We build small desktop robot arms for school robotics classes and set each one up for one school's lessons.
We need a small electric two-finger claw for the arm's wrist, to pick up blocks, balls and tubs.

1. Quantity: 50 a year. Bought parts and material should cost no more than €15 a claw.
2. Payload: 100 g, on smooth objects up to 60 mm across (friction about 0.25). The arm moves slowly.
3. Firm squeeze: 4 N at each fingertip, for up to a second, on a free object.
4. The grip must stay on when the power is off.
5. The fingers must move equally, so that the object is centred. The tips must open to at least 150 mm, because pupils aim badly, and close until they meet. Full travel may take 5 s.
6. Motor: one N20 gearmotor, a family we already stock in several ratios and windings. Section 12 × 10 mm; 3 mm D-shaft, 10 mm long.
7. Supply: 6 V from a reversing driver that gives up to 0.5 A and can cut off at a set current.
8. Connection: a two-pole PH socket of 2 mm pitch, 80 mm from the wrist.
9. Mounting: our wrist clamp takes a 15 mm round stem with two flats 13 mm apart, 12 mm deep. A 12.5 mm hole in its floor is free for wires.
10. Size: no more than 20 mm from front to back, to reach between shelves. No more than 120 mm from the clamp's floor to the fingertips, wherever the fingers stand.
11. Mass: no more than 40 g, as the wrist servo is weak.
12. Use: indoors, dry, at room temperature.
13. Pupils break fingers. We must be able to change one with hand tools, without disturbing the motor.

# The design

**What the fingers need**

A 100 g object weighs 0.98 N. Two smooth contacts at a friction of 0.25 need 0.98 / (2 × 0.25), or 2 N at each tip. The firm squeeze doubles that for a second. With the tips about 70 mm from their pivots, the usual grip takes 2 × 2 × 70 = 280 N mm over both fingers. A 210:1 N20 gives about 60 N mm for lasting use at 6 V, so a further reduction must stand between motor and fingers, and it must hold with the power off.

Spur gears from motor to fingers would want the motor's shaft parallel to the pivots. The motor is 24 mm long and its shaft adds 10, so the claw would be 34 mm deep against 20 allowed. A screw with a nut and links fits in line and holds its grip, but it adds a nut, two links and four pins, all to be paid for and all with play. A worm on the motor shaft, lying between two toothed sectors, does the whole job in one stage. It drives both fingers equally in opposite senses, and each finger can be one piece with its teeth.

I put the pivots 40 mm apart. Each sector is module 1.5 with 17 teeth to the full circle, so its pitch radius is 12.75 mm and the worm's is 7.25. One start gives 17:1 and a lead angle of 5.9°. This locks above a thread friction of tan 5.9° × cos 30° = 0.09, and greased PETG should give 0.10 to 0.15. Two starts would put the teeth at the same height on both sides, but would lock only above 0.18. I keep one start and accept two finger shapes, with teeth half a pitch apart.

**A worm that pulls on its own motor**

Gripping pushes the worm up, away from the motor. At 0.06 N m and a friction of 0.15, the thread and the rubbing output wheel act like a 2.34 mm lever, so the thrust is 60 / 2.34 = 26 N. Half goes to each sector. Less pivot friction, the lever there is 12.3 mm, and the last grip ridge is 69 mm from the pivot: 12.8 × 12.3 / 69 = 2.3 N at the tip. An 80 mm finger would drop below 2 N, so I stay at 69.

The ratio and winding follow from this. Full travel is 90°, or 4.25 turns of the worm. Five seconds asks for 51 rpm, and the 12 V winding at 210:1 runs at 73 rpm free on 6 V. It stalls there at 0.11 N m and 0.38 A, which gives 47 N of thrust and 4.2 N at each tip. A 6 V winding would run at its full voltage, where this motor stalls at about 0.245 N m, or 105 N of thrust, and takes 9 W, which is 1.5 A at 6 V. A gearbox this small bears about 50 N along its shaft for short times, and the driver gives 0.5 A. So the 12 V winding on 6 V it is, with the driver's cut-off set at the rated 0.23 A and raised only for the firm squeeze.

A top bearing for the worm would need a bridge between the fingers, where objects go. I leave it out. When both fingers press, their sideways forces on the worm cancel. The thrust goes through the shaft into the gearbox, so both the worm and the motor must be held against pulling out. I bond both with epoxy. On fresh grease the stall thrust could reach 61 N. The worm's bond, about 77 mm² round the shaft, then carries 0.8 MPa from thrust and 0.95 from torque, 1.2 together, of the 2 that I count on, still to be tested. The can's bond, about 8 mm of its 37 mm girth, carries 0.2 MPa. A ring groove at each place keys the glue.

**Printed pieces, and which way the layers run**

At 50 a year the whole budget is €750, which wouldn't pay for moulds. Filament printing needs no tooling, and PETG is tough enough for thin fingers and stands a warm motor better than PLA. To save cost I also leave out ball bearings and screws: the fingers turn on printed shafts, and the joints are glued.

The casing stands on its stem to print. The pocket is 12.2 × 10.2 mm, and 1.4 mm walls bring the stem to the clamp's 15 and 13 mm. Above it, two pairs of arms reach out to the pivots. Gripping bends these arms across the layers, their weak direction, so they are about 6 mm wide at the root, the crotch has a 4 mm radius, and a web ties each pair under the teeth. I estimate 20 MPa along the layers and 9 across at the 47 N stall, or 26 and 12 at 61 N, against about 35 and 17 for the print. That is still to be tested.

Each finger lies flat to print, so the beads run along the blade and round the teeth. The blade is a loop of two bands, 10 mm across at the root and 4 at the tip. It takes about half the plastic of a solid blade, and the inner band gives a little round the object. The bands' stress at the firm squeeze must still be worked out. Eighteen ridges stand 0.5 mm proud of it.

The worm is 18 mm over its thread and meshes 2.6 mm deep, with 0.2 mm of backlash for printed flanks. That backlash alone is 0.2 × 69 / 12.75 = 1.1 mm at the tip.

Closing ends on the object or where the tips meet. Opening needs its own stop, or the sector would run off its teeth. A lug on each finger's rear face butts on the end of a notch under the rear arm, 50° out from the half-open position and 6° before the left finger's teeth end. The driver senses both ends by the current.

**Wiring, assembly and changing a finger**

Two 26 AWG leads, about 100 mm long, and a 100 nF capacitor against brush noise are soldered to the motor's tags. A horseshoe of epoxy takes the pull off the joints. The plug goes down through the stem first and the motor follows, dry, until its plate is level with the casing's head. Then epoxy goes in at a port in the stem's rear flat until it shows at the foot, well away from the open gearbox. The worm is bonded to the shaft. Once that has set, thread and finger bores are greased, the fingers slide in from the sides, and the shafts go in from the front with a drop of cyanoacrylate each. A finger set one tooth wrong stands 21° off, which is plain to see.

To change a finger, the front boss is laid on a socket and the shaft is punched out through a hole in the rear cheek.

**Check against the brief**

- Quantity: met; no piece needs tooling.
- Cost: not costed. One stocked motor, printed pieces and no screws or bearings serve it. All must be priced against €15 before release.
- Payload: to be tested; I calculate 2 × 0.25 × 2.3 = 1.15 N against 0.98 N. This leaves little for a jerky arm, and a thread friction of 0.2 would use it up. The motor would then need a higher ratio; the travel time allows it. The last ridges stand parallel at a 69 mm gap, so at 60 mm they already lean inward over the object. A ball under about 24 mm must be caught at the very tips; further in it lies loose. That stays open: the buyer must name the smallest ball, or the faces must be flatter.
- Firm squeeze: 4.2 N at stall, to be tested, with the same remedy. On fresh grease the thrust could reach 61 N, over the gearbox's 50, and the worm would hold it there. So the cut-off must be set where the tips give 4 N, at 45 N of thrust, and reset as the friction changes; the grip must be eased after a second. The squeeze is only for free objects: a fixed one can put the whole load on one finger and overload its arms.
- Grip with power off: to be tested over time, as PETG slackens. Fresh grease, at 0.10, is close to the 0.09 limit, and the gearbox's drag helps. If the worm turns back, it needs a smaller lead angle.
- Equal movement: met by the shared worm, within 1.1 mm of backlash at each tip and about 1.6 mm there from the pivots' 0.3 mm play; gripping takes up both alike on the two sides.
- Opening: met, about 170 mm between the tips for 150; they meet when shut.
- Time: met, 3.5 s of 5 at free speed, which leaves 33 N mm for drag.
- Motor and supply: met, one N20, 0.38 A of 0.5 at stall; the cut-off must ignore the same surge at each start.
- Connection: met, about 100 mm of lead for 80, with a PH plug.
- Clamp: met, 15 mm over 13 mm flats, 12.4 mm long for 12; the motor's tail takes up 3.6 mm of the floor's hole.
- Depth: met, 18 mm of 20, over the worm.
- Length: met, about 108 mm of 120 with the fingers at their highest.
- Mass: to be tested; I estimate about 33 g with five walls and a solid casing and worm, or 27.5 with less filling.
- Indoor use: met; the worm is open and has no seals.
- Finger change: met with hammer and punch, the motor left in place. The price of the glue is that a dead motor takes the casing and the worm with it.

design.py (build123d, millimetres) builds the pieces and their assembly, and ends with product, the parts list, where each made piece names the folder of its shop programs. Its other words: bodies: what moves as one, the first standing still; joins: how the copies of a body hold; joints: a tree, each at 0 in the pose drawn; stops: copies that meet at the end of a range; couples: gears, screws, belts and cables; cables: drawn only; order: each copy with the way it comes from, and how far; show: about six seconds of the product at work; stands: false if it is held, hung or bolted down; mounted: what a wall, door or bench holds; part_of: the larger machine; in_place: wound, tied or threaded where it sits; yearly: how many are made in a year; spec: the ratings, loads, sizes and flows of such a product; drives: what moves each axis; tools: tool points with their payload.

FILE: design.py
"""Worm-driven two-finger claw for an N20 gearmotor: six printed pieces, and one bought motor with its leads."""

from math import acos, asin, atan, atan2, cos, degrees, dist, hypot, pi, radians, sin, tan

from build123d import *


# N20 gearmotor, measured from its front plate; its winding and its 210:1 are chosen to suit the claw
MOTOR_W, MOTOR_T = 12, 10
GEARBOX_L, PLATE_T, PLATE_R = 9, 0.8, 1
MIDDLE_PLATE = 5
POST_D, POST_AT = 2.4, (3.8, -3)
MOUNT_D, MOUNT_PITCH = 1.6, 9  # two M1.6 holes that the claw doesn't use
BUSH_D, BUSH_H, BUSH_PLAY = 4, 0.7, 0.04
SHAFT_D, SHAFT_FLAT, SHAFT_L, FLAT_FROM = 3, 2.5, 10, 2
CAN_L, CAP_L = 13.6, 1.4  # the end cap stands 1 out of the stem's open foot
DENT_L, DENT_W, DENT_H, DENT_PITCH = 4.6, 0.9, 0.2, 4  # two dents in each flat of the can, which set its magnets
REAR_BUSH_D, REAR_BUSH_H = 5, 1.2
TAG_X, TAG_T, TAG_W, TAG_L = 3.6, 0.3, 1.5, 1.6  # the solder tags are folded flat on the end cap
GEAR_PIN_D, GEAR_PIN_AT, PINION_D, WHEEL_D, OUTPUT_WHEEL_T = 1, (3, 2), 2, 5, 1.8
# Its spur stages from the motor's pinion up, as (pin: -1, middle or 1; diameter; from; to); one stage and the teeth are left off
GEAR_TRAIN = [(0, PINION_D, 7.2, 8.4), (-1, WHEEL_D, 7.3, 7.9), (-1, PINION_D, 6, 7.3), (0, WHEEL_D, 6.2, 6.8),
              (0, PINION_D, 3.6, 6.2), (1, WHEEL_D, 3.9, 4.6), (1, PINION_D, 0.9, 3.9)]
MOTOR_L = GEARBOX_L + CAN_L + CAP_L
# It is sold for 12 V (160 rpm, 0.245 N m at 0.75 A, a quarter of that lasting) and runs on 6 V, so that the printed pieces bear its stall
VOLTS, FREE_RPM = 6, 73
RATED_NM, RATED_A, STALL_NM, STALL_A = 0.06, 0.23, 0.11, 0.38  # at the output shaft, on 6 V

# Axes
DECK_Z = 30  # top of the casing's head, level with the motor's front plate
PIVOT_X, PIVOT_Z = 20, 43
WIDE = -50  # degrees that a finger opens from here, until its lug meets the rear arm

# Worm stage: one start, right hand, 17:1; the sectors' teeth are slanted to the worm's lead
MODULE, TEETH, PRESSURE_ANGLE, BACKLASH = 1.5, 17, 30, 0.2
LEAD = pi * MODULE
PITCH_R = MODULE * TEETH / 2
BASE_R = PITCH_R * cos(radians(PRESSURE_ANGLE))
WORM_PITCH_R = PIVOT_X - PITCH_R
LEAD_ANGLE = degrees(atan(LEAD / (2 * pi * WORM_PITCH_R)))
TIP_R, FORM_R, ROOT_R = 13.6, 11.5, 10.2
TIP_LAND, TIP_ROUND = 0.6, 0.25
GAPS, GAPS_FROM = 8, 95  # the toothed arc begins at the blade's root, so many degrees from +x
CREST_DROP = 0.9  # on the left, a crest of the worm stands so far under the pivots

# Worm
WORM_Z, WORM_L = DECK_Z + 0.8, 22.8
WORM_D, CREST_R = 18, 0.5
WORM_ROOT_D = 11.6
HUB_D, HUB_L = 10.4, 4.2
NOSE_D, NOSE_ANGLE, NOSE_R = 9.8, 45, 2
THREAD_START, THREAD_RAMP = -68, 1.6  # degrees from +x; length of the slope at its start
MOUTH_D, MOUTH_R = 4.4, 0.6
BORE_PLAY = 0.2  # glue gap round the motor shaft
KEY_AT, KEY_W, KEY_DEPTH = 5, 1, 0.5  # a ring groove in the bore, in which the epoxy sets as a collar on the shaft
BUSH_RELIEF = 1  # a countersink that keeps the foot and the glue off the motor's bush

# Finger, about its pivot, as the right one stands
FINGER_T = 9.4
GRIP_CENTRE, GRIP_R = (-64.6, 82.4), 94.8  # the gripping face; the blade's angles are taken about this centre
BACK_CENTRE, BACK_R = (-81.8, 78.7), 115.3  # the outer face
HEEL_CENTRE, HEEL_R = (-12.5, 6.4), 22.6  # the smooth back of the hub
BAND = 1.5
BAND_SHIFT = 0.6  # the slot's arcs stand so far off centre: each band gains 0.3 toward its root, where printed PETG needs it
BLADE_FROM, BLADE_TO = -48, -10.2
TIP_INNER_R, TIP_OUTER_R, BLEND_R = 0.7, 2, 0.6
SLOT_ROOT_R, SLOT_TIP_R = 0.8, 0.55
RIDGES, RIDGE_FROM, RIDGE_TO, RIDGE_R, RIDGE_H = 18, -44.8, -11.7, 1.2, 0.5
FACE_R = 0.4  # round the edges of both faces
BED_CHAMFER = 0.3  # on the feet of casing and worm, which stand on the printer's bed

# Opening stop: a lug on each finger's rear face curls round the boss, and butts on the end of a notch under the rear arm
NOTCH_AT, NOTCH_SPAN = 260, 78  # the stop face points at the pivot; degrees from +x
NOTCH_ROOF, NOTCH_SLOPE = 4.3, 35  # so far from the pivot, and steep enough to print
LUG_R, LUG_H, LUG_PLAY, LUG_INSET, LUG_ROUND = 8.6, 3, 0.3, 0.5, 0.3

# Pivot
HEX_AF, HEX_PLAY = 5, 0.2
JOURNAL_D, JOURNAL_PLAY = 5.4, 0.3
STOP_T, STOP_AF = 1, 3.6  # a lip in the rear cheek that the shaft stops on; a punch through it drives the shaft out
LEAD_IN, SEAT_MOUTH = 0.3, 0.5  # chamfers on seats and shaft ends, and round the shaft's head
GREASE_W, GREASE_DEPTH = 2, 0.4  # a groove in each finger's bore; the store in the worm's root is as deep

# Casing
POCKET_PLAY, WALL = 0.2, 1.4
POCKET_W, POCKET_T = MOTOR_W + POCKET_PLAY, MOTOR_T + POCKET_PLAY
STEM_D, STEM_T = POCKET_W + 2 * WALL, POCKET_T + 2 * WALL
STEM_Z, COLLAR_Z, FLARE_Z, HEAD_Z = 7, 19.4, 22.8, 25.4
COLLAR_R = 3
HEAD_W, HEAD_T, HEAD_R, FLARE_R = 22.4, 16.6, 4, 3
FORK_GAP = 10
BOSS_R = 5
ARM_TOP, ARM_FOOT, CROTCH_R = (6, DECK_Z), (9.3, HEAD_Z), 4  # where the upper and the lower edge of an arm begin
ARM_SOLE = (5.5, FLARE_Z)  # under its foot the arm runs into the collar
WEB_TOP, WEB_R = (9.3, DECK_Z + 2.2), 1  # a web ties each pair of arms; from this corner it falls at 45 degrees under the teeth
GLUE_Z, GLUE_W, GLUE_DEPTH, PORT_D = STEM_Z + 5, 2, 0.4, 2  # a ring groove round the can, fed through a port in the stem's rear flat
EDGE_R = 0.5

# Leads, suppressor and plug
WIRE_D = 1  # 26 AWG
WIRE_FROM = (TAG_X + TAG_L / 4, TAG_W / 2, DECK_Z - MOTOR_L - WIRE_D / 2)  # on the right tag
WIRE_TURN, WIRE_DIP, WIRE_RUN = 20, 45, 4  # the leads leave the epoxy inward and downward, inside the stem's outline
CAPACITOR_D, CAPACITOR_L, LEG_D = 2.2, 3.2, 0.45
CAPACITOR_Y, CAPACITOR_DROP = (REAR_BUSH_D + CAPACITOR_D) / 2 + 0.1, CAPACITOR_D / 2 + 0.1
CAPACITOR_Z = DECK_Z - MOTOR_L - CAPACITOR_DROP
RELIEF_D, RELIEF_FRONT, RELIEF_H, RELIEF_R = 11, 1.4, (1, 2.6), 0.5  # it thickens from the tags to the back
PLUG_W, PLUG_L, PLUG_H, PLUG_PITCH = 5.8, 6.85, 4.5, 2  # JST PHR-2
LEAD_L, PLUG_TURN, WIRE_LANDS = 100, 24, (1.6, 8.5)

UP = (Align.CENTER, Align.CENTER, Align.MIN)
DOWN = (Align.CENTER, Align.CENTER, Align.MAX)


def polar(radius, angle, centre=(0, 0)):
    return centre[0] + radius * cos(radians(angle)), centre[1] + radius * sin(radians(angle))


def tooth_half(radius):
    """Half the angle that an involute tooth spans at this radius."""
    involute = lambda r: tan(acos(BASE_R / r)) - acos(BASE_R / r)
    return degrees(TIP_LAND / 2 / TIP_R + involute(TIP_R) - involute(radius))


def flatted(diameter, across):
    """A circle with two flats, as on the motor's can."""
    with BuildSketch() as section:
        Circle(diameter / 2)
        Rectangle(2 * diameter, across, mode=Mode.INTERSECT)
    return section.sketch


def d_shaft(start, end, play=0):
    """The N20's 3 mm D shaft, measured from the motor's front plate."""
    with BuildPart() as shaft:
        with Locations((0, 0, start)):
            Cylinder((SHAFT_D + play) / 2, end - start, align=UP)
        with Locations((0, SHAFT_FLAT - SHAFT_D / 2 + play / 2, FLAT_FROM)):
            Box(SHAFT_D, SHAFT_D, end, align=(Align.CENTER, Align.MIN, Align.MIN), mode=Mode.SUBTRACT)
    return shaft.part


def hexagon(across_flats):
    """Corners up and down."""
    with BuildSketch() as section:
        RegularPolygon(across_flats / 2, 6, major_radius=False, rotation=30)
    return section.sketch


def ring_groove(radius, width, depth):
    """A groove in a bore about z, to be cut from it; its sides slope at 45 degrees, so that it prints."""
    with BuildPart() as groove:
        with BuildSketch(Plane.XZ):
            Polygon((0, -width / 2 - depth), (radius, -width / 2 - depth), (radius + depth, -width / 2),
                    (radius + depth, width / 2), (radius, width / 2 + depth), (0, width / 2 + depth), align=None)
        revolve(axis=Axis.Z)
    return groove.part


def notch(play=0):
    """The notch under the right rear arm, about its pivot."""
    roof = lambda angle: polar((NOTCH_ROOF + play) / sin(radians(NOTCH_SLOPE - angle)), angle)
    start, end = NOTCH_AT, NOTCH_AT + NOTCH_SPAN
    with BuildSketch() as section:
        Polygon(roof(start), polar(TIP_R, start), polar(TIP_R, end), roof(end), align=None)
    return section.sketch


def tangent_point(point, side):
    """Where a line from this point touches the right pivot boss; side 1 is above it."""
    dx, dz = point[0] - PIVOT_X, point[1] - PIVOT_Z
    return polar(BOSS_R, degrees(atan2(dz, dx) - side * acos(BOSS_R / hypot(dx, dz))), (PIVOT_X, PIVOT_Z))


def yoke():
    """The Y: two arms that rise from the collar to the pivot bosses, each forked down to its web."""
    reach, top = PIVOT_X + 2 * BOSS_R, PIVOT_Z + 2 * BOSS_R
    web_foot = WEB_TOP[1] - (reach - WEB_TOP[0])
    with BuildPart() as fork:
        with BuildSketch(Plane.XZ):
            Polygon((-reach, web_foot), (-WEB_TOP[0], WEB_TOP[1]), WEB_TOP, (reach, web_foot), (reach, top), (-reach, top), align=None)
        extrude(amount=FORK_GAP / 2, both=True)
        fillet(fork.edges().filter_by(Plane.XZ).filter_by(lambda edge: edge.center().Z < WEB_TOP[1] + 1), WEB_R)
    with BuildPart() as arms:
        with BuildSketch(Plane.XZ) as outline:
            with BuildLine():
                upper = Polyline((0, ARM_TOP[1]), ARM_TOP, tangent_point(ARM_TOP, 1))
                lower = Polyline((0, FLARE_Z), ARM_SOLE, ARM_FOOT, tangent_point(ARM_FOOT, -1))
                ThreePointArc(upper @ 1, polar(BOSS_R, 45, (PIVOT_X, PIVOT_Z)), lower @ 1)
                Line(upper @ 0, lower @ 0)
            make_face()
            fillet(outline.vertices().sort_by_distance(ARM_TOP)[0], CROTCH_R)
            fillet(outline.vertices().sort_by_distance(ARM_FOOT)[0], FLARE_R)
            mirror(about=Plane.YZ)
        extrude(amount=HEAD_T / 2, both=True)
        # Front and back follow the head's flare
        with BuildSketch(Plane.YZ) as flare:
            Polygon((-STEM_T / 2, FLARE_Z), (STEM_T / 2, FLARE_Z), (HEAD_T / 2, HEAD_Z), (HEAD_T / 2, top), (-HEAD_T / 2, top), (-HEAD_T / 2, HEAD_Z), align=None)
            fillet(flare.vertices().group_by(Axis.Y)[1], FLARE_R)
        extrude(amount=reach, both=True, mode=Mode.INTERSECT)
        rims = arms.edges().filter_by(lambda edge: abs(edge.center().Y) > STEM_T / 2 + 0.1)
        fillet(rims.filter_by(lambda edge: edge.center().Z >= DECK_Z or abs(edge.center().X) > 1), EDGE_R)
        add(fork.part, mode=Mode.SUBTRACT)
        # Notches of the opening stops, through the rear arms
        with BuildSketch(Plane.XZ):
            with Locations((PIVOT_X, PIVOT_Z)):
                add(notch())
            mirror(about=Plane.YZ)
        extrude(amount=HEAD_T, dir=(0, 1, 0), mode=Mode.SUBTRACT)
    return arms.part


def make_motor_casing():
    arms = yoke()
    pivots = (-PIVOT_X, PIVOT_Z), (PIVOT_X, PIVOT_Z)
    hole_af = HEX_AF + HEX_PLAY
    with BuildPart() as casing:
        # Collar round the gearbox; its corners slope back into the stem
        with BuildSketch(Plane.XY.offset(COLLAR_Z)):
            RectangleRounded(STEM_D, STEM_T, COLLAR_R)
        extrude(amount=FLARE_Z - COLLAR_Z)
        with Locations((0, 0, COLLAR_Z)):
            Cone(STEM_D / 2 - 0.1, STEM_D / 2 + FLARE_Z - COLLAR_Z, FLARE_Z - COLLAR_Z, align=UP, mode=Mode.INTERSECT)
        # Stem: it slides into the host robot's clamp and seats on the rim of its foot; the motor's tail and leads pass through a 12.5 hole there
        with BuildSketch(Plane.XY.offset(STEM_Z)):
            add(flatted(STEM_D, STEM_T))
        extrude(amount=FLARE_Z - STEM_Z)
        chamfer(casing.edges().group_by(Axis.Z)[0], BED_CHAMFER)
        # Flare and head, which stand out between the arms' rounded edges
        with BuildSketch(Plane.XY.offset(FLARE_Z)):
            RectangleRounded(STEM_D, STEM_T, COLLAR_R)
        with BuildSketch(Plane.XY.offset(HEAD_Z)):
            RectangleRounded(HEAD_W, HEAD_T - 2 * EDGE_R, HEAD_R)
        loft(ruled=True)
        with BuildSketch(Plane.XY.offset(HEAD_Z)):
            RectangleRounded(HEAD_W, HEAD_T - 2 * EDGE_R, HEAD_R)
        extrude(amount=DECK_Z - 2 * EDGE_R - HEAD_Z)
        fillet(casing.edges().filter_by_position(Axis.Z, HEAD_Z - 0.1, HEAD_Z + 0.1), FLARE_R)
        add(arms)
        # Pocket for the N20, 12 x 10: the gearbox seats on its corners, and the can's bore is open below for tags and leads
        with BuildSketch(Plane.XY.offset(DECK_Z - GEARBOX_L)):
            RectangleRounded(POCKET_W, POCKET_T, PLATE_R)
        extrude(amount=WEB_TOP[1] - DECK_Z + GEARBOX_L, mode=Mode.SUBTRACT)
        with BuildSketch(Plane.XY.offset(DECK_Z - LEAD_IN)):
            RectangleRounded(POCKET_W, POCKET_T, PLATE_R)
        extrude(amount=WEB_TOP[1] - DECK_Z, taper=-20, mode=Mode.SUBTRACT)
        with BuildSketch(Plane.XY.offset(STEM_Z)):
            add(flatted(POCKET_W, POCKET_T))
        extrude(amount=DECK_Z - STEM_Z, mode=Mode.SUBTRACT)
        # Glue groove and its port, twice as far from the open gearbox as from the foot
        for height, depth in (-GLUE_W / 2 - GLUE_DEPTH, 0), (-GLUE_W / 2, GLUE_DEPTH), (GLUE_W / 2, GLUE_DEPTH), (GLUE_W / 2 + GLUE_DEPTH, 0):
            with BuildSketch(Plane.XY.offset(GLUE_Z + height)):
                add(flatted(POCKET_W + 2 * depth, POCKET_T + 2 * depth))
        loft(ruled=True, mode=Mode.SUBTRACT)
        with BuildSketch(Plane.XZ):
            with Locations((0, GLUE_Z)):
                Circle(PORT_D / 2)
        extrude(amount=-STEM_T, mode=Mode.SUBTRACT)
        # Hexagonal seats of the pivot shafts, each with a lead-in
        with BuildSketch(Plane.XZ.offset(HEAD_T / 2)):
            with Locations(*pivots):
                add(hexagon(hole_af))
        extrude(amount=STOP_T - HEAD_T, mode=Mode.SUBTRACT)
        with BuildSketch(Plane.XZ):
            with Locations(*pivots):
                add(hexagon(STOP_AF))
        extrude(amount=-HEAD_T / 2, mode=Mode.SUBTRACT)
        for mouth, width in (HEAD_T / 2, SEAT_MOUTH), (-FORK_GAP / 2, LEAD_IN):
            with BuildSketch(Plane.XZ.offset(mouth - width)):
                with Locations(*pivots):
                    add(hexagon(hole_af))
            extrude(amount=width, taper=-45, mode=Mode.SUBTRACT)
    return casing.part


def tooth_gap(widen=0):
    """The gap between two teeth, about +x: a round root, straight feet, flanks within 0.01 of the involute, and rounded tips."""
    half_gap = lambda r: 180 / TEETH - tooth_half(r) + degrees(widen / r)
    radii = [FORM_R + k * (TIP_R - TIP_ROUND / 2 - FORM_R) / 2 for k in range(3)]
    flank = [polar(r, half_gap(r)) for r in radii]
    slope = acos(BASE_R / FORM_R) + radians(180 / TEETH - tooth_half(FORM_R))
    root = ROOT_R - widen
    root_r = (flank[0][1] * cos(slope) - (flank[0][0] - root) * sin(slope)) / (1 - sin(slope))
    foot = (root + root_r * (1 - sin(slope)), root_r * cos(slope))
    crown = polar(TIP_R + 0.05, half_gap(TIP_R) + degrees(TIP_ROUND / TIP_R))
    clear = (TIP_R + 1, crown[1])
    with BuildSketch() as gap:
        with BuildLine():
            Line(foot, flank[0])
            involute = ThreePointArc(*flank)
            TangentArc(flank[-1], crown, tangent=involute % 1)
            Line(crown, clear)
            mirror(about=Plane.XZ)
            ThreePointArc(foot, (root, 0), (foot[0], -foot[1]))
            Line(clear, (clear[0], -clear[1]))
        make_face()
    return gap.sketch


def finger_outline():
    """Hub and looped blade of the right finger, before the teeth are cut."""
    far = 2 * GRIP_R
    slot_to = BLADE_TO - degrees(BAND / GRIP_R)
    with BuildSketch() as slot:
        Polygon(GRIP_CENTRE, polar(far, BLADE_FROM, GRIP_CENTRE), polar(far, slot_to, GRIP_CENTRE), align=None)
        with Locations(polar(BAND_SHIFT, 90 + BLADE_TO, BACK_CENTRE)):
            Circle(BACK_R - BAND, mode=Mode.INTERSECT)
        with Locations(polar(-BAND_SHIFT, 90 + BLADE_TO, GRIP_CENTRE)):
            Circle(GRIP_R + BAND, mode=Mode.SUBTRACT)
        Circle(TIP_R, mode=Mode.SUBTRACT)
        fillet(slot.vertices().sort_by(Axis.Y)[:2], SLOT_ROOT_R)
        fillet(slot.vertices().sort_by(Axis.Y)[-2:], SLOT_TIP_R)
    with BuildSketch() as hub:
        Circle(TIP_R)
        with Locations(HEEL_CENTRE):
            Circle(HEEL_R, mode=Mode.INTERSECT)
    with BuildSketch() as outline:
        Polygon(GRIP_CENTRE, polar(far, BLADE_FROM, GRIP_CENTRE), polar(far, BLADE_TO, GRIP_CENTRE), align=None)
        with Locations(BACK_CENTRE):
            Circle(BACK_R, mode=Mode.INTERSECT)
        with Locations(GRIP_CENTRE):
            Circle(GRIP_R, mode=Mode.SUBTRACT)
        outer, inner = outline.vertices().sort_by(Axis.Y)[-2:]
        fillet(outer, TIP_OUTER_R)
        fillet(outline.vertices().sort_by_distance(inner)[0], TIP_INNER_R)
        add(hub.sketch)
        with Locations(GRIP_CENTRE):
            with PolarLocations(GRIP_R + RIDGE_R - RIDGE_H, RIDGES, RIDGE_FROM, RIDGE_TO - RIDGE_FROM, endpoint=True):
                Circle(RIDGE_R)
        on_grip = outline.vertices().filter_by(lambda v: abs(dist((v.X, v.Y), GRIP_CENTRE) - GRIP_R) < 0.01)
        fillet(on_grip.sort_by(Axis.Y)[:-1], BLEND_R)
        add(slot.sketch, mode=Mode.SUBTRACT)
    return outline.sketch


def lug_outline():
    """The right finger's lug: at WIDE it lies in the notch, and touches only its stop face."""
    with BuildSketch() as lug:
        add(notch(LUG_PLAY), rotation=-WIDE)
        Circle(LUG_R, mode=Mode.INTERSECT)
        with Locations(HEEL_CENTRE):
            Circle(HEEL_R - LUG_INSET, mode=Mode.INTERSECT)
        Circle(BOSS_R + 2 * LUG_PLAY, mode=Mode.SUBTRACT)
        fillet(lug.vertices(), LUG_ROUND)
    return lug.sketch


def finger(side, crest_height):
    """side: 1 right, -1 left. crest_height: where a crest of the worm stands above the pivot on that side."""
    step = 360 / TEETH
    in_mesh = 180 - degrees(crest_height / PITCH_R)
    gaps = [GAPS_FROM + (in_mesh - GAPS_FROM) % step + k * step for k in range(GAPS)]
    twist = degrees(tan(radians(LEAD_ANGLE)) / PITCH_R)  # degrees a millimetre
    outline, lug = [shape if side > 0 else mirror(shape, about=Plane.YZ) for shape in (finger_outline(), lug_outline())]
    groove = ring_groove((JOURNAL_D + JOURNAL_PLAY) / 2, GREASE_W, GREASE_DEPTH)
    half = FINGER_T / 2
    # One slanted tooth gap, eased at both faces
    with BuildPart() as cutter:
        for z, widen in (-half, FACE_R / 2), (FACE_R - half, 0), (half - FACE_R, 0), (half, FACE_R / 2):
            with BuildSketch(Plane.XY.offset(z)):
                add(tooth_gap(widen), rotation=z * twist)
        loft(ruled=True)
    # Blade, hub and bore, then the teeth, the grease groove and the lug
    with BuildPart() as piece:
        with BuildSketch(Plane.XY.offset(-half)):
            add(outline)
            Circle((JOURNAL_D + JOURNAL_PLAY) / 2, mode=Mode.SUBTRACT)
        extrude(amount=FINGER_T, dir=(0, 0, 1))
        fillet(piece.edges().filter_by(Plane.XY), FACE_R)
        with Locations([Rotation(0, 0, 90 + side * (angle - 90)) for angle in gaps]):
            add(cutter.part, mode=Mode.SUBTRACT)
        add(groove, mode=Mode.SUBTRACT)
        with BuildSketch(Plane.XY.offset(-half - LUG_H)):
            add(lug)
        extrude(amount=LUG_H + FACE_R, dir=(0, 0, 1))
    return piece.part


def make_left_finger():
    return finger(-1, -CREST_DROP)


def make_right_finger():
    """The single thread stands half a lead higher on this side, so its teeth are half a pitch on from the left finger's."""
    return finger(1, LEAD / 2 - CREST_DROP)


def thread_half(radius):
    """Half the thickness of the worm's thread at this radius: it is the rack that fits the fingers' teeth, less the backlash."""
    at_pitch = LEAD - 2 * PITCH_R * radians(tooth_half(PITCH_R)) - BACKLASH
    return at_pitch / 2 + (WORM_PITCH_R - radius) * tan(radians(PRESSURE_ANGLE))


def make_worm():
    """Stands on z = 0."""
    hub, root, tip = HUB_D / 2, WORM_ROOT_D / 2, WORM_D / 2
    sunk, past = hub - 0.2, tip + 1
    start = PIVOT_Z - CREST_DROP - WORM_Z + LEAD * (THREAD_START - 180) / 360 - LEAD
    mouth_floor = DECK_Z + SHAFT_L + 1 - WORM_Z
    bore = (SHAFT_D + BORE_PLAY) / 2
    key = ring_groove(bore - KEY_DEPTH, KEY_W, 2 * KEY_DEPTH)
    # Half a turn of the thread; the first one rises out of the hub on a slope
    with BuildPart() as half_turn:
        with BuildSketch(Plane.XZ) as thread:
            Polygon((sunk, -thread_half(sunk)), (tip, -thread_half(tip)), (tip, thread_half(tip)),
                    (root - 0.1, thread_half(root - 0.1)), (sunk, thread_half(tip)), align=None)
            fillet(thread.vertices().group_by(Axis.X)[-1], CREST_R)
        with BuildLine():
            Helix(LEAD, LEAD / 2, WORM_PITCH_R)
        sweep(is_frenet=True)
    with BuildPart() as first_half_turn:
        add(half_turn.part)
        with BuildSketch():
            Polygon((sunk, 0), (sunk, -1), (past, -1), (past, THREAD_RAMP), align=None)
        extrude(amount=LEAD, both=True, mode=Mode.SUBTRACT)
    with BuildPart() as worm:
        # Hub and core
        with BuildSketch(Plane.XZ):
            Polygon((0, 0), (hub - BED_CHAMFER, 0), (hub, BED_CHAMFER), (hub, HUB_L), (root, HUB_L + 1),
                    (root, WORM_L + 2 * LEAD), (0, WORM_L + 2 * LEAD), align=None)
        revolve(axis=Axis.Z)
        # Thread
        for k in range(int(2 * (WORM_L - start) / LEAD) + 2):
            with Locations(Location((0, 0, start + k * LEAD / 2), (0, 0, THREAD_START + 180 * k))):
                add(half_turn.part if k else first_half_turn.part)
        # Tapered nose, and the mouth that leads down to the motor shaft's end
        with BuildSketch(Plane.XZ) as nose:
            Polygon((0, 0), (past, 0), (past, WORM_L - (past - NOSE_D / 2) * tan(radians(NOSE_ANGLE))), (NOSE_D / 2, WORM_L),
                    (MOUTH_D / 2, WORM_L), (MOUTH_D / 2, mouth_floor), (0, mouth_floor), align=None)
            mouth, brow = nose.vertices().group_by(Axis.Y)[-1].sort_by(Axis.X)
            fillet(brow, NOSE_R)
            fillet(nose.vertices().sort_by_distance(mouth)[0], MOUTH_R)
        revolve(axis=Axis.Z, mode=Mode.INTERSECT)
        # Bore for the N20's 3 mm D shaft: the flat carries the torque and stops on the shaft's shoulder
        with Locations((0, 0, DECK_Z - WORM_Z)):
            add(d_shaft(0, WORM_L, BORE_PLAY), mode=Mode.SUBTRACT)
        Cone(bore + BUSH_RELIEF, bore, BUSH_RELIEF, align=UP, mode=Mode.SUBTRACT)
        with Locations((0, 0, KEY_AT)):
            add(key, mode=Mode.SUBTRACT)
    return worm.part


def make_thread_grease():
    """The store of grease in two turns of the worm's root, from -x; the film on the flanks is left off"""
    root, top = WORM_ROOT_D / 2, WORM_ROOT_D / 2 + GREASE_DEPTH
    half = lambda radius: LEAD / 2 - thread_half(radius)
    with BuildPart() as grease:
        with BuildSketch(Plane.XZ):
            Polygon((-root, -half(root)), (-root, half(root)), (-top, half(top)), (-top, -half(top)), align=None)
        with BuildLine():
            Helix(LEAD, 2 * LEAD, WORM_PITCH_R)
        sweep(is_frenet=True)
    return grease.part


def make_pivot_grease():
    """The store of grease in a finger's groove; the film on the journal is left off"""
    bore = (JOURNAL_D + JOURNAL_PLAY) / 2
    groove = ring_groove(bore, GREASE_W, GREASE_DEPTH)
    with BuildPart() as grease:
        add(groove)
        Cylinder(bore, FINGER_T, mode=Mode.SUBTRACT)
    return grease.part


def make_pivot_shaft():
    """Along z, its head at z = 0. Behind the head the corners are rounded off to the six lands on which the finger turns"""
    length, head = HEAD_T - STOP_T, (HEAD_T - FORK_GAP) / 2 - LEAD_IN
    with BuildPart() as shaft:
        with BuildSketch(Plane.XZ):
            Polygon((0, 0), (JOURNAL_D / 2 + 1, 0), (JOURNAL_D / 2 + 1, head - 1), (JOURNAL_D / 2, head), (JOURNAL_D / 2, length), (0, length), align=None)
        revolve(axis=Axis.Z)
        with BuildSketch():
            add(hexagon(HEX_AF))
        extrude(amount=length, mode=Mode.INTERSECT)
        chamfer(shaft.edges().group_by(Axis.Z)[-1], LEAD_IN)
    return shaft.part


def make_gearmotor_gearbox():
    """Three plates on two posts, with the output bush and the idler gears."""
    with BuildPart() as gearbox:
        with BuildSketch(*[Plane.XY.offset(-depth) for depth in (0, MIDDLE_PLATE, GEARBOX_L - PLATE_T)]):
            RectangleRounded(MOTOR_W, MOTOR_T, PLATE_R)
        extrude(amount=-PLATE_T)
        for side in 1, -1:
            with Locations((side * POST_AT[0], side * POST_AT[1])):
                Cylinder(POST_D / 2, GEARBOX_L, align=DOWN)
            with Locations((side * GEAR_PIN_AT[0], side * GEAR_PIN_AT[1])):
                Cylinder(GEAR_PIN_D / 2, GEARBOX_L, align=DOWN)
        for side, diameter, top, bottom in GEAR_TRAIN:
            with Locations((side * GEAR_PIN_AT[0], side * GEAR_PIN_AT[1], -top)):
                Cylinder(diameter / 2, bottom - top, align=DOWN)
        Cylinder(BUSH_D / 2, BUSH_H, align=UP)
        with Locations((0, 0, -PLATE_T)):
            Cylinder((SHAFT_D + BUSH_PLAY) / 2, PLATE_T + BUSH_H, align=UP, mode=Mode.SUBTRACT)
        with GridLocations(MOUNT_PITCH, 0, 2, 1):
            Cylinder(MOUNT_D / 2, PLATE_T, align=DOWN, mode=Mode.SUBTRACT)
    return gearbox.part


def make_gearmotor_can():
    with BuildPart() as can:
        with BuildSketch(Plane.XY.offset(-GEARBOX_L)):
            add(flatted(MOTOR_W, MOTOR_T))
        extrude(amount=-CAN_L)
        fillet(can.edges().group_by(Axis.Z)[-1], 0.4)
        with BuildSketch(Plane.XZ.offset(MOTOR_T / 2), Plane.XZ.offset(DENT_H - MOTOR_T / 2)):
            with Locations((0, -GEARBOX_L - CAN_L / 2)):
                with GridLocations(DENT_PITCH, 0, 2, 1):
                    SlotOverall(DENT_L, DENT_W, rotation=90)
        extrude(amount=-DENT_H, mode=Mode.SUBTRACT)
    return can.part


def make_gearmotor_end_cap():
    with BuildPart() as cap:
        with BuildSketch(Plane.XY.offset(-MOTOR_L)):
            add(flatted(MOTOR_W, MOTOR_T))
        extrude(amount=CAP_L)
        with Locations((0, 0, -MOTOR_L)):
            Cylinder(REAR_BUSH_D / 2, REAR_BUSH_H, align=DOWN)
            with GridLocations(2 * TAG_X, 0, 2, 1):
                Box(TAG_L, TAG_W, TAG_T, align=DOWN)
    return cap.part


def make_gearmotor_shaft():
    with BuildPart() as shaft:
        add(d_shaft(-2 * PLATE_T, SHAFT_L))
        chamfer(shaft.edges().group_by(Axis.Z)[-1], 0.2)
        with Locations((0, 0, -PLATE_T - 0.1)):
            Cylinder(WHEEL_D / 2, OUTPUT_WHEEL_T, align=DOWN)
    return shaft.part


def make_suppression_capacitor():
    """Axial ceramic capacitor; its legs are bent round the motor's rear bush, and lie on the tags."""
    leg_x, tag_x, tag_z = CAPACITOR_L / 2 + 0.8, TAG_X - TAG_L / 4, CAPACITOR_DROP - TAG_T - LEG_D / 2
    half = [(leg_x, 0, 0), (tag_x, TAG_W - CAPACITOR_Y, tag_z), (tag_x, -TAG_W / 2 - CAPACITOR_Y, tag_z)]
    with BuildPart() as capacitor:
        with BuildLine() as legs:
            FilletPolyline(*[(-x, y, z) for x, y, z in reversed(half)], *half, radius=0.6)
        with BuildSketch(Plane.XZ.offset(CAPACITOR_Y + TAG_W / 2)):
            with Locations((-tag_x, tag_z)):
                Circle(LEG_D / 2)
        sweep(path=legs.line)
        Cylinder(CAPACITOR_D / 2, CAPACITOR_L, rotation=(0, 90, 0))
    return capacitor.part


def wire_start(side):
    """Where a lead begins, with z along its way from the tag."""
    return Plane((side * WIRE_FROM[0], *WIRE_FROM[1:]), z_dir=(*polar(1, 90 + side * WIRE_TURN), -tan(radians(WIRE_DIP))))


def make_strain_relief():
    """A horseshoe of epoxy on the end cap: it covers the tags and the capacitor's legs, beds both leads, and leaves the rear bush free."""
    cap_z = DECK_Z - MOTOR_L
    with BuildPart() as bead:
        with BuildSketch(Plane.XY.offset(cap_z)) as outline:
            add(flatted(RELIEF_D, MOTOR_T))
            with Locations((0, -RELIEF_FRONT)):
                Rectangle(RELIEF_D, RELIEF_D, align=(Align.CENTER, Align.MAX), mode=Mode.SUBTRACT)
            fillet(outline.vertices().group_by(Axis.Y)[0], 2 * RELIEF_R)
        extrude(amount=-RELIEF_H[1] - 1)
        split(bisect_by=Plane((0, -RELIEF_FRONT, cap_z - RELIEF_H[0]), z_dir=(0, RELIEF_H[1] - RELIEF_H[0], RELIEF_FRONT + MOTOR_T / 2)))
        fillet(bead.faces().sort_by(Axis.Z)[0].edges(), RELIEF_R)
        Cylinder(REAR_BUSH_D / 2, cap_z, align=UP, mode=Mode.SUBTRACT)
        with Locations((0, 0, DECK_Z)):
            add(make_gearmotor_end_cap(), mode=Mode.SUBTRACT)
        with Locations((0, CAPACITOR_Y, CAPACITOR_Z)):
            add(make_suppression_capacitor(), mode=Mode.SUBTRACT)
        with Locations(wire_start(1), wire_start(-1)):
            Cylinder(WIRE_D / 2, WIRE_RUN, align=UP, mode=Mode.SUBTRACT)
    return bead.part


def make_plug():
    """JST PHR-2, lying on z = 0; the leads go in at y = 0, and a rib keys it. Its two crimp contacts are left out"""
    with BuildPart() as plug:
        Box(PLUG_W, 1.2, PLUG_H, align=(Align.CENTER, Align.MIN, Align.MIN))
        Box(PLUG_W - 1, PLUG_L, PLUG_H - 1, align=(Align.CENTER, Align.MIN, Align.MIN))
        Box(1.2, PLUG_L - 1, PLUG_H - 0.4, align=(Align.CENTER, Align.MIN, Align.MIN))
        with Locations([(x, PLUG_L, (PLUG_H - 1) / 2) for x in (-PLUG_PITCH / 2, PLUG_PITCH / 2)]):
            Box(0.9, 6, 0.9, mode=Mode.SUBTRACT)
    return plug.part


if __name__ == "__main__":
    shaft, grease = make_pivot_shaft(), make_pivot_grease()
    motor = Location((0, 0, DECK_Z))
    assembly = Compound(children=[
        make_motor_casing(),  # Motor casing-1
        motor * make_gearmotor_gearbox(),  # Gearmotor gearbox-1
        motor * make_gearmotor_can(),  # Gearmotor can-1
        motor * make_gearmotor_end_cap(),  # Gearmotor end cap-1
        motor * make_gearmotor_shaft(),  # Gearmotor shaft-1
        Location((0, CAPACITOR_Y, CAPACITOR_Z)) * make_suppression_capacitor(),  # Suppression capacitor-1
        Location((*polar(LEAD_L, 90 + PLUG_TURN), 0), (0, 0, PLUG_TURN)) * make_plug(),  # Plug-1
        make_strain_relief(),  # Strain relief-1
        Location((0, 0, WORM_Z)) * make_worm(),  # Worm-1
        Location((0, 0, PIVOT_Z - CREST_DROP - LEAD / 2)) * make_thread_grease(),  # Thread grease-1
        Location((-PIVOT_X, 0, PIVOT_Z), (90, 0, 0)) * make_left_finger(),  # Left finger-1
        Location((PIVOT_X, 0, PIVOT_Z), (90, 0, 0)) * make_right_finger(),  # Right finger-1
        *[Location((x, -HEAD_T / 2, PIVOT_Z), (-90, 0, 0)) * shaft for x in (-PIVOT_X, PIVOT_X)],  # Pivot shaft
        *[Location((x, 0, PIVOT_Z), (90, 0, 0)) * grease for x in (-PIVOT_X, PIVOT_X)],  # Pivot grease
    ])

# The claw is shut when the rounded inner corners of the tips meet
TIP_CORNER = polar(GRIP_R + TIP_INNER_R, BLADE_TO - degrees(TIP_INNER_R / GRIP_R), GRIP_CENTRE)
SHUT = degrees(atan2(*TIP_CORNER) + asin((PIVOT_X - TIP_INNER_R) / hypot(*TIP_CORNER)))
GRIP_POINT = polar(GRIP_R - RIDGE_H, RIDGE_TO, GRIP_CENTRE)
GRIP_ARM = hypot(*GRIP_POINT)

FRICTION, FRESH_FRICTION = 0.15, 0.1  # greased; the printed pieces are reckoned with the lower one, which gives the higher loads
GRIP_FORCE, HOLD_FORCE = 4, 2  # N at each tip: the firmest grip, at stall, and the usual one, which holds the payload at a friction of 0.25


def worm_thrust(newton_metres, friction):
    """N along the worm. The thread rubs on the teeth, and the motor's output wheel on its front plate."""
    thread = WORM_PITCH_R * tan(radians(LEAD_ANGLE) + atan(friction / cos(radians(PRESSURE_ANGLE))))
    return 1000 * newton_metres / (thread + friction * (WHEEL_D + SHAFT_D) / 4)


def tip_force(thrust, friction):
    """N at each tip, when both fingers share the thrust."""
    return thrust / 2 * (PITCH_R - friction * JOURNAL_D / 2 / cos(radians(PRESSURE_ANGLE))) / GRIP_ARM


# At rated torque: 26 N along the worm and 2.3 N at each tip. At stall: 47 N and 4.2 N, or 61 N and 5.5 N on fresh grease.
# The worm has no bearing but the gearbox, and makers of this size allow 50 N along the shaft for short times: hence the cut-off at rated current.
# The highest load also covers an off-centre object, which at the cut-off puts all 26 N on one finger.
# At 47 N each pivot gives 0.3 outward, and the arms bear 20 MPa along the layers and 9 across them, of 35 and 17.
WORM_THRUST = worm_thrust(STALL_NM, FRESH_FRICTION)
TIP_FORCE = tip_force(WORM_THRUST, FRESH_FRICTION)
PIVOT_FORCE = (WORM_THRUST / 2 * tan(radians(PRESSURE_ANGLE)) + TIP_FORCE * cos(radians(RIDGE_TO)), WORM_THRUST / 2 - TIP_FORCE * sin(radians(RIDGE_TO)))  # outward, down

N20 = f"N20 gear motor 210:1, 12 V winding run on {VOLTS} V: {FREE_RPM} rpm, rated {RATED_NM} N m at {RATED_A} A, stall {STALL_NM} N m at {STALL_A} A"
GREASE = {"bought": "plastic-safe synthetic grease with PTFE, NLGI 2", "material": "grease", "finish": "white plastic", "grams": 0.02}
MOTOR_PARTS = ["Gearmotor gearbox-1", "Gearmotor can-1", "Gearmotor end cap-1", "Gearmotor shaft-1"]
ORANGE = "#b4501e plastic"


def grip_point(side):
    """The crest of a finger's last ridge."""
    return [side * (PIVOT_X + GRIP_POINT[0]), 0, PIVOT_Z + GRIP_POINT[1]]


def motor_lead(side, finish):
    start, along = wire_start(side), [*polar(1, 90 + PLUG_TURN), 0]
    beside = lambda run, z: [*polar(side * PLUG_PITCH / 2, PLUG_TURN, polar(run, 90 + PLUG_TURN)), z]
    return {"d": WIRE_D, "finish": finish, "through": [
        *[["casing", [*(start.origin + start.z_dir * run)], [*start.z_dir]] for run in (0, WIRE_RUN)],
        ["casing", [side * WIRE_LANDS[0], WIRE_LANDS[1], WIRE_D / 2], along if side > 0 else [0, 1, 0]],
        *[["casing", beside(share * LEAD_L, WIRE_D / 2), along] for share in (0.3, 0.8)],
        ["casing", beside(LEAD_L, (PLUG_H - 1) / 2), along]]}


product = {
    "name": "Worm-driven two-finger claw gripper for an N20 gearmotor",
    "yearly": 50,
    "part_of": "hobby robot arm",
    "stands": False,
    "mounted": ["Motor casing-1"],
    "pieces": {
        "Motor casing": {"folder": "motor_casing", "material": "PETG", "finish": "black plastic"},
        "Left finger": {"folder": "left_finger", "material": "PETG", "finish": ORANGE},
        "Right finger": {"folder": "right_finger", "material": "PETG", "finish": ORANGE},
        "Worm": {"folder": "worm", "material": "PETG", "finish": "white plastic"},
        "Pivot shaft": {"folder": "pivot_shaft", "material": "PETG", "finish": ORANGE},
        "Gearmotor gearbox": {"bought": N20, "material": "brass", "finish": "brass", "grams": 3.4},
        "Gearmotor can": {"bought": N20, "material": "steel", "finish": "zinc steel", "grams": 5.1},
        "Gearmotor end cap": {"bought": N20, "material": "PA6", "finish": "black plastic", "grams": 0.3},
        "Gearmotor shaft": {"bought": N20, "material": "steel", "finish": "steel", "grams": 0.7},
        "Suppression capacitor": {"bought": "axial ceramic capacitor 100 nF 50 V, 2.2 x 3.2", "finish": "#c89632 plastic", "grams": 0.1},
        "Strain relief": {"bought": "black two-part epoxy resin", "material": "epoxy", "finish": "black plastic", "grams": 0.1},
        "Thread grease": GREASE,
        "Pivot grease": GREASE,
        "Plug": {"bought": "JST PHR-2 keyed plug, 2 poles, 2 A", "material": "PA6", "finish": "white plastic", "grams": 0.1},
    },
    "bodies": {
        "casing": ["Motor casing-1"],
        "worm": ["Gearmotor shaft-1", "Worm-1", "Thread grease-1"],
        "left finger": ["Left finger-1", "Pivot grease-1"],
        "right finger": ["Right finger-1", "Pivot grease-2"],
    },
    # The claw has no screws. Gripping lifts the worm off its shaft and the motor out of its pocket, so both are bonded with two-part epoxy
    # on abraded steel, and keyed by their grooves. At stall the can's bond bears 0.2 MPa and the worm's 1.2, of the 2 that it holds for good
    # The shafts get one drop of cyanoacrylate round the head, once they are home. To change a finger, the front boss is laid on a socket and the shaft punched out
    "joins": [
        ["Gearmotor can-1", "Motor casing-1", "glue"],
        ["Worm-1", "Gearmotor shaft-1", "glue"],
        ["Pivot shaft-1", "Motor casing-1", "glue"],
        ["Pivot shaft-2", "Motor casing-1", "glue"],
        ["Suppression capacitor-1", "Gearmotor end cap-1", "solder"],
        ["Strain relief-1", "Gearmotor end cap-1", "glue"],
    ],
    "joints": [
        {"name": "worm", "type": "hinge", "on": "casing", "moves": "worm", "at": [0, 0, DECK_Z], "axis": [0, 0, 1], "range": [WIDE * TEETH, SHUT * TEETH]},
        {"name": "left finger", "type": "hinge", "on": "casing", "moves": "left finger", "at": [-PIVOT_X, 0, PIVOT_Z], "axis": [0, 1, 0], "range": [WIDE, SHUT]},
        {"name": "right finger", "type": "hinge", "on": "casing", "moves": "right finger", "at": [PIVOT_X, 0, PIVOT_Z], "axis": [0, -1, 0], "range": [WIDE, SHUT]},
    ],
    # With a lead angle of 5.9 degrees the worm locks itself above a friction of 0.09; with the gearbox's drag it keeps the grip when the power is off
    "couples": [
        {"follows": "left finger", "drive": "worm", "ratio": 1 / TEETH, "between": ["Left finger-1", "Worm-1"]},
        {"follows": "right finger", "drive": "worm", "ratio": 1 / TEETH, "between": ["Right finger-1", "Worm-1"]},
    ],
    # Both ends are hard stops, which the host senses by the current. The lugs meet 6 degrees before the left sector's teeth end.
    "stops": [
        {"joint": "worm", "at": SHUT * TEETH, "between": ["Left finger-1", "Right finger-1"]},
        {"joint": "left finger", "at": WIDE, "between": ["Left finger-1", "Motor casing-1"]},
        {"joint": "right finger", "at": WIDE, "between": ["Right finger-1", "Motor casing-1"]},
    ],
    # Speed is the free speed: 26 degrees a second at the fingers, and 3.5 s from end to end
    "drives": [{"joint": "worm", "by": ["Gearmotor gearbox-1", "Gearmotor shaft-1"], "rated": RATED_NM, "peak": STALL_NM, "speed": FREE_RPM * 6, "brake": False}],
    "tools": [{"on": "Right finger-1", "at": grip_point(1), "payload_kg": 0.1}],  # an estimate; the left finger bears its half of the grip
    # One rail: 6 V, 0.38 A and 2.3 W at stall, from the host robot's H-bridge through the keyed 2 A plug.
    # The red 26 AWG lead goes to the motor's plus tag and the black one to its minus tag; 100 nF lies across the tags.
    # The claw has no brake, encoder, fuse or switch: the host cuts the rail at the rated 0.23 A, on the object or on a stop, and the worm holds.
    # For the firmest grip it lets the motor stall, for a second at most. Cutting the rail is also its stop.
    "cables": [motor_lead(1, "red plastic"), motor_lead(-1, "black plastic")],
    "order": [
        {"put": ["Motor casing-1"]},
        {"put": ["Plug-1"], "from": [0, 1, 0], "travel": 10},  # with its crimped leads; it passes through the stem ahead of the motor
        {"group": "motor", "steps": [
            {"put": MOTOR_PARTS},
            {"put": ["Suppression capacitor-1"], "from": [0, 0, -1], "travel": 10},  # soldered to the tags together with the leads
            {"put": ["Strain relief-1"], "in_place": "poured"},
        ]},
        {"put": ["@motor"], "from": [0, 0, 1], "travel": 48},  # dry; then epoxy goes in at the port until it shows at the foot
        {"put": ["Worm-1"], "from": [0, 0, 1], "travel": 70},  # with epoxy in its bore; the shaft pushes the excess up into the mouth, away from the bush
        {"put": ["Thread grease-1"], "in_place": "poured"},  # brushed into the whole thread, once the epoxy has set
        {"group": "left", "steps": [{"put": ["Left finger-1"]}, {"put": ["Pivot grease-1"], "in_place": "poured"}]},
        {"group": "right", "steps": [{"put": ["Right finger-1"]}, {"put": ["Pivot grease-2"], "in_place": "poured"}]},
        {"put": ["@left"], "from": [-1, 0, 0], "travel": 30},
        {"put": ["@right"], "from": [1, 0, 0], "travel": 30},
        {"put": ["Pivot shaft-1", "Pivot shaft-2"], "from": [0, -1, 0], "travel": 20},
    ],
    "show": [
        {"move": {"worm": SHUT * TEETH}, "seconds": 1.6, "steady": True},
        {"move": {"worm": WIDE * TEETH}, "seconds": 3.5, "steady": True},
        {"move": {"worm": 0}, "seconds": 2, "steady": True},
    ],
    "spec": {
        "grams": 27.5,  # an estimate, the middle of 23 to 32 g; with five walls and a solid casing and worm it is nearer 33
        "size": [105, None, 108],
        "volts": VOLTS,
        # Both fingers press at once, so each has half of the motor's torque: its rated one for the usual grip, its peak for the firmest
        "work": [
            {"drive": "worm", "by": "motor", "out": name, "travel": SHUT - WIDE, "newtons": force * GRIP_ARM, "rated": 1000 * torque / 2}
            for force, torque in ((HOLD_FORCE, RATED_NM), (GRIP_FORCE, STALL_NM)) for name in ("left finger", "right finger")
        ],
        "loads": [
            *[{"on": name, "newtons": TIP_FORCE, "way": [side * cos(radians(RIDGE_TO)), 0, sin(radians(RIDGE_TO))], "at": grip_point(side)} for name, side in (("Left finger-1", -1), ("Right finger-1", 1))],
            {"on": "Worm-1", "newtons": WORM_THRUST, "way": [0, 0, 1], "at": [0, 0, PIVOT_Z]},
            # Each of the casing's four arms bears half of a pivot's load
            *[{"on": "Motor casing-1", "newtons": hypot(*PIVOT_FORCE) / 2, "way": [side * PIVOT_FORCE[0], 0, -PIVOT_FORCE[1]], "at": [side * PIVOT_X, face * (HEAD_T + FORK_GAP) / 4, PIVOT_Z - HEX_AF / 2]}
              for side in (-1, 1) for face in (-1, 1)],
        ],
    },
}
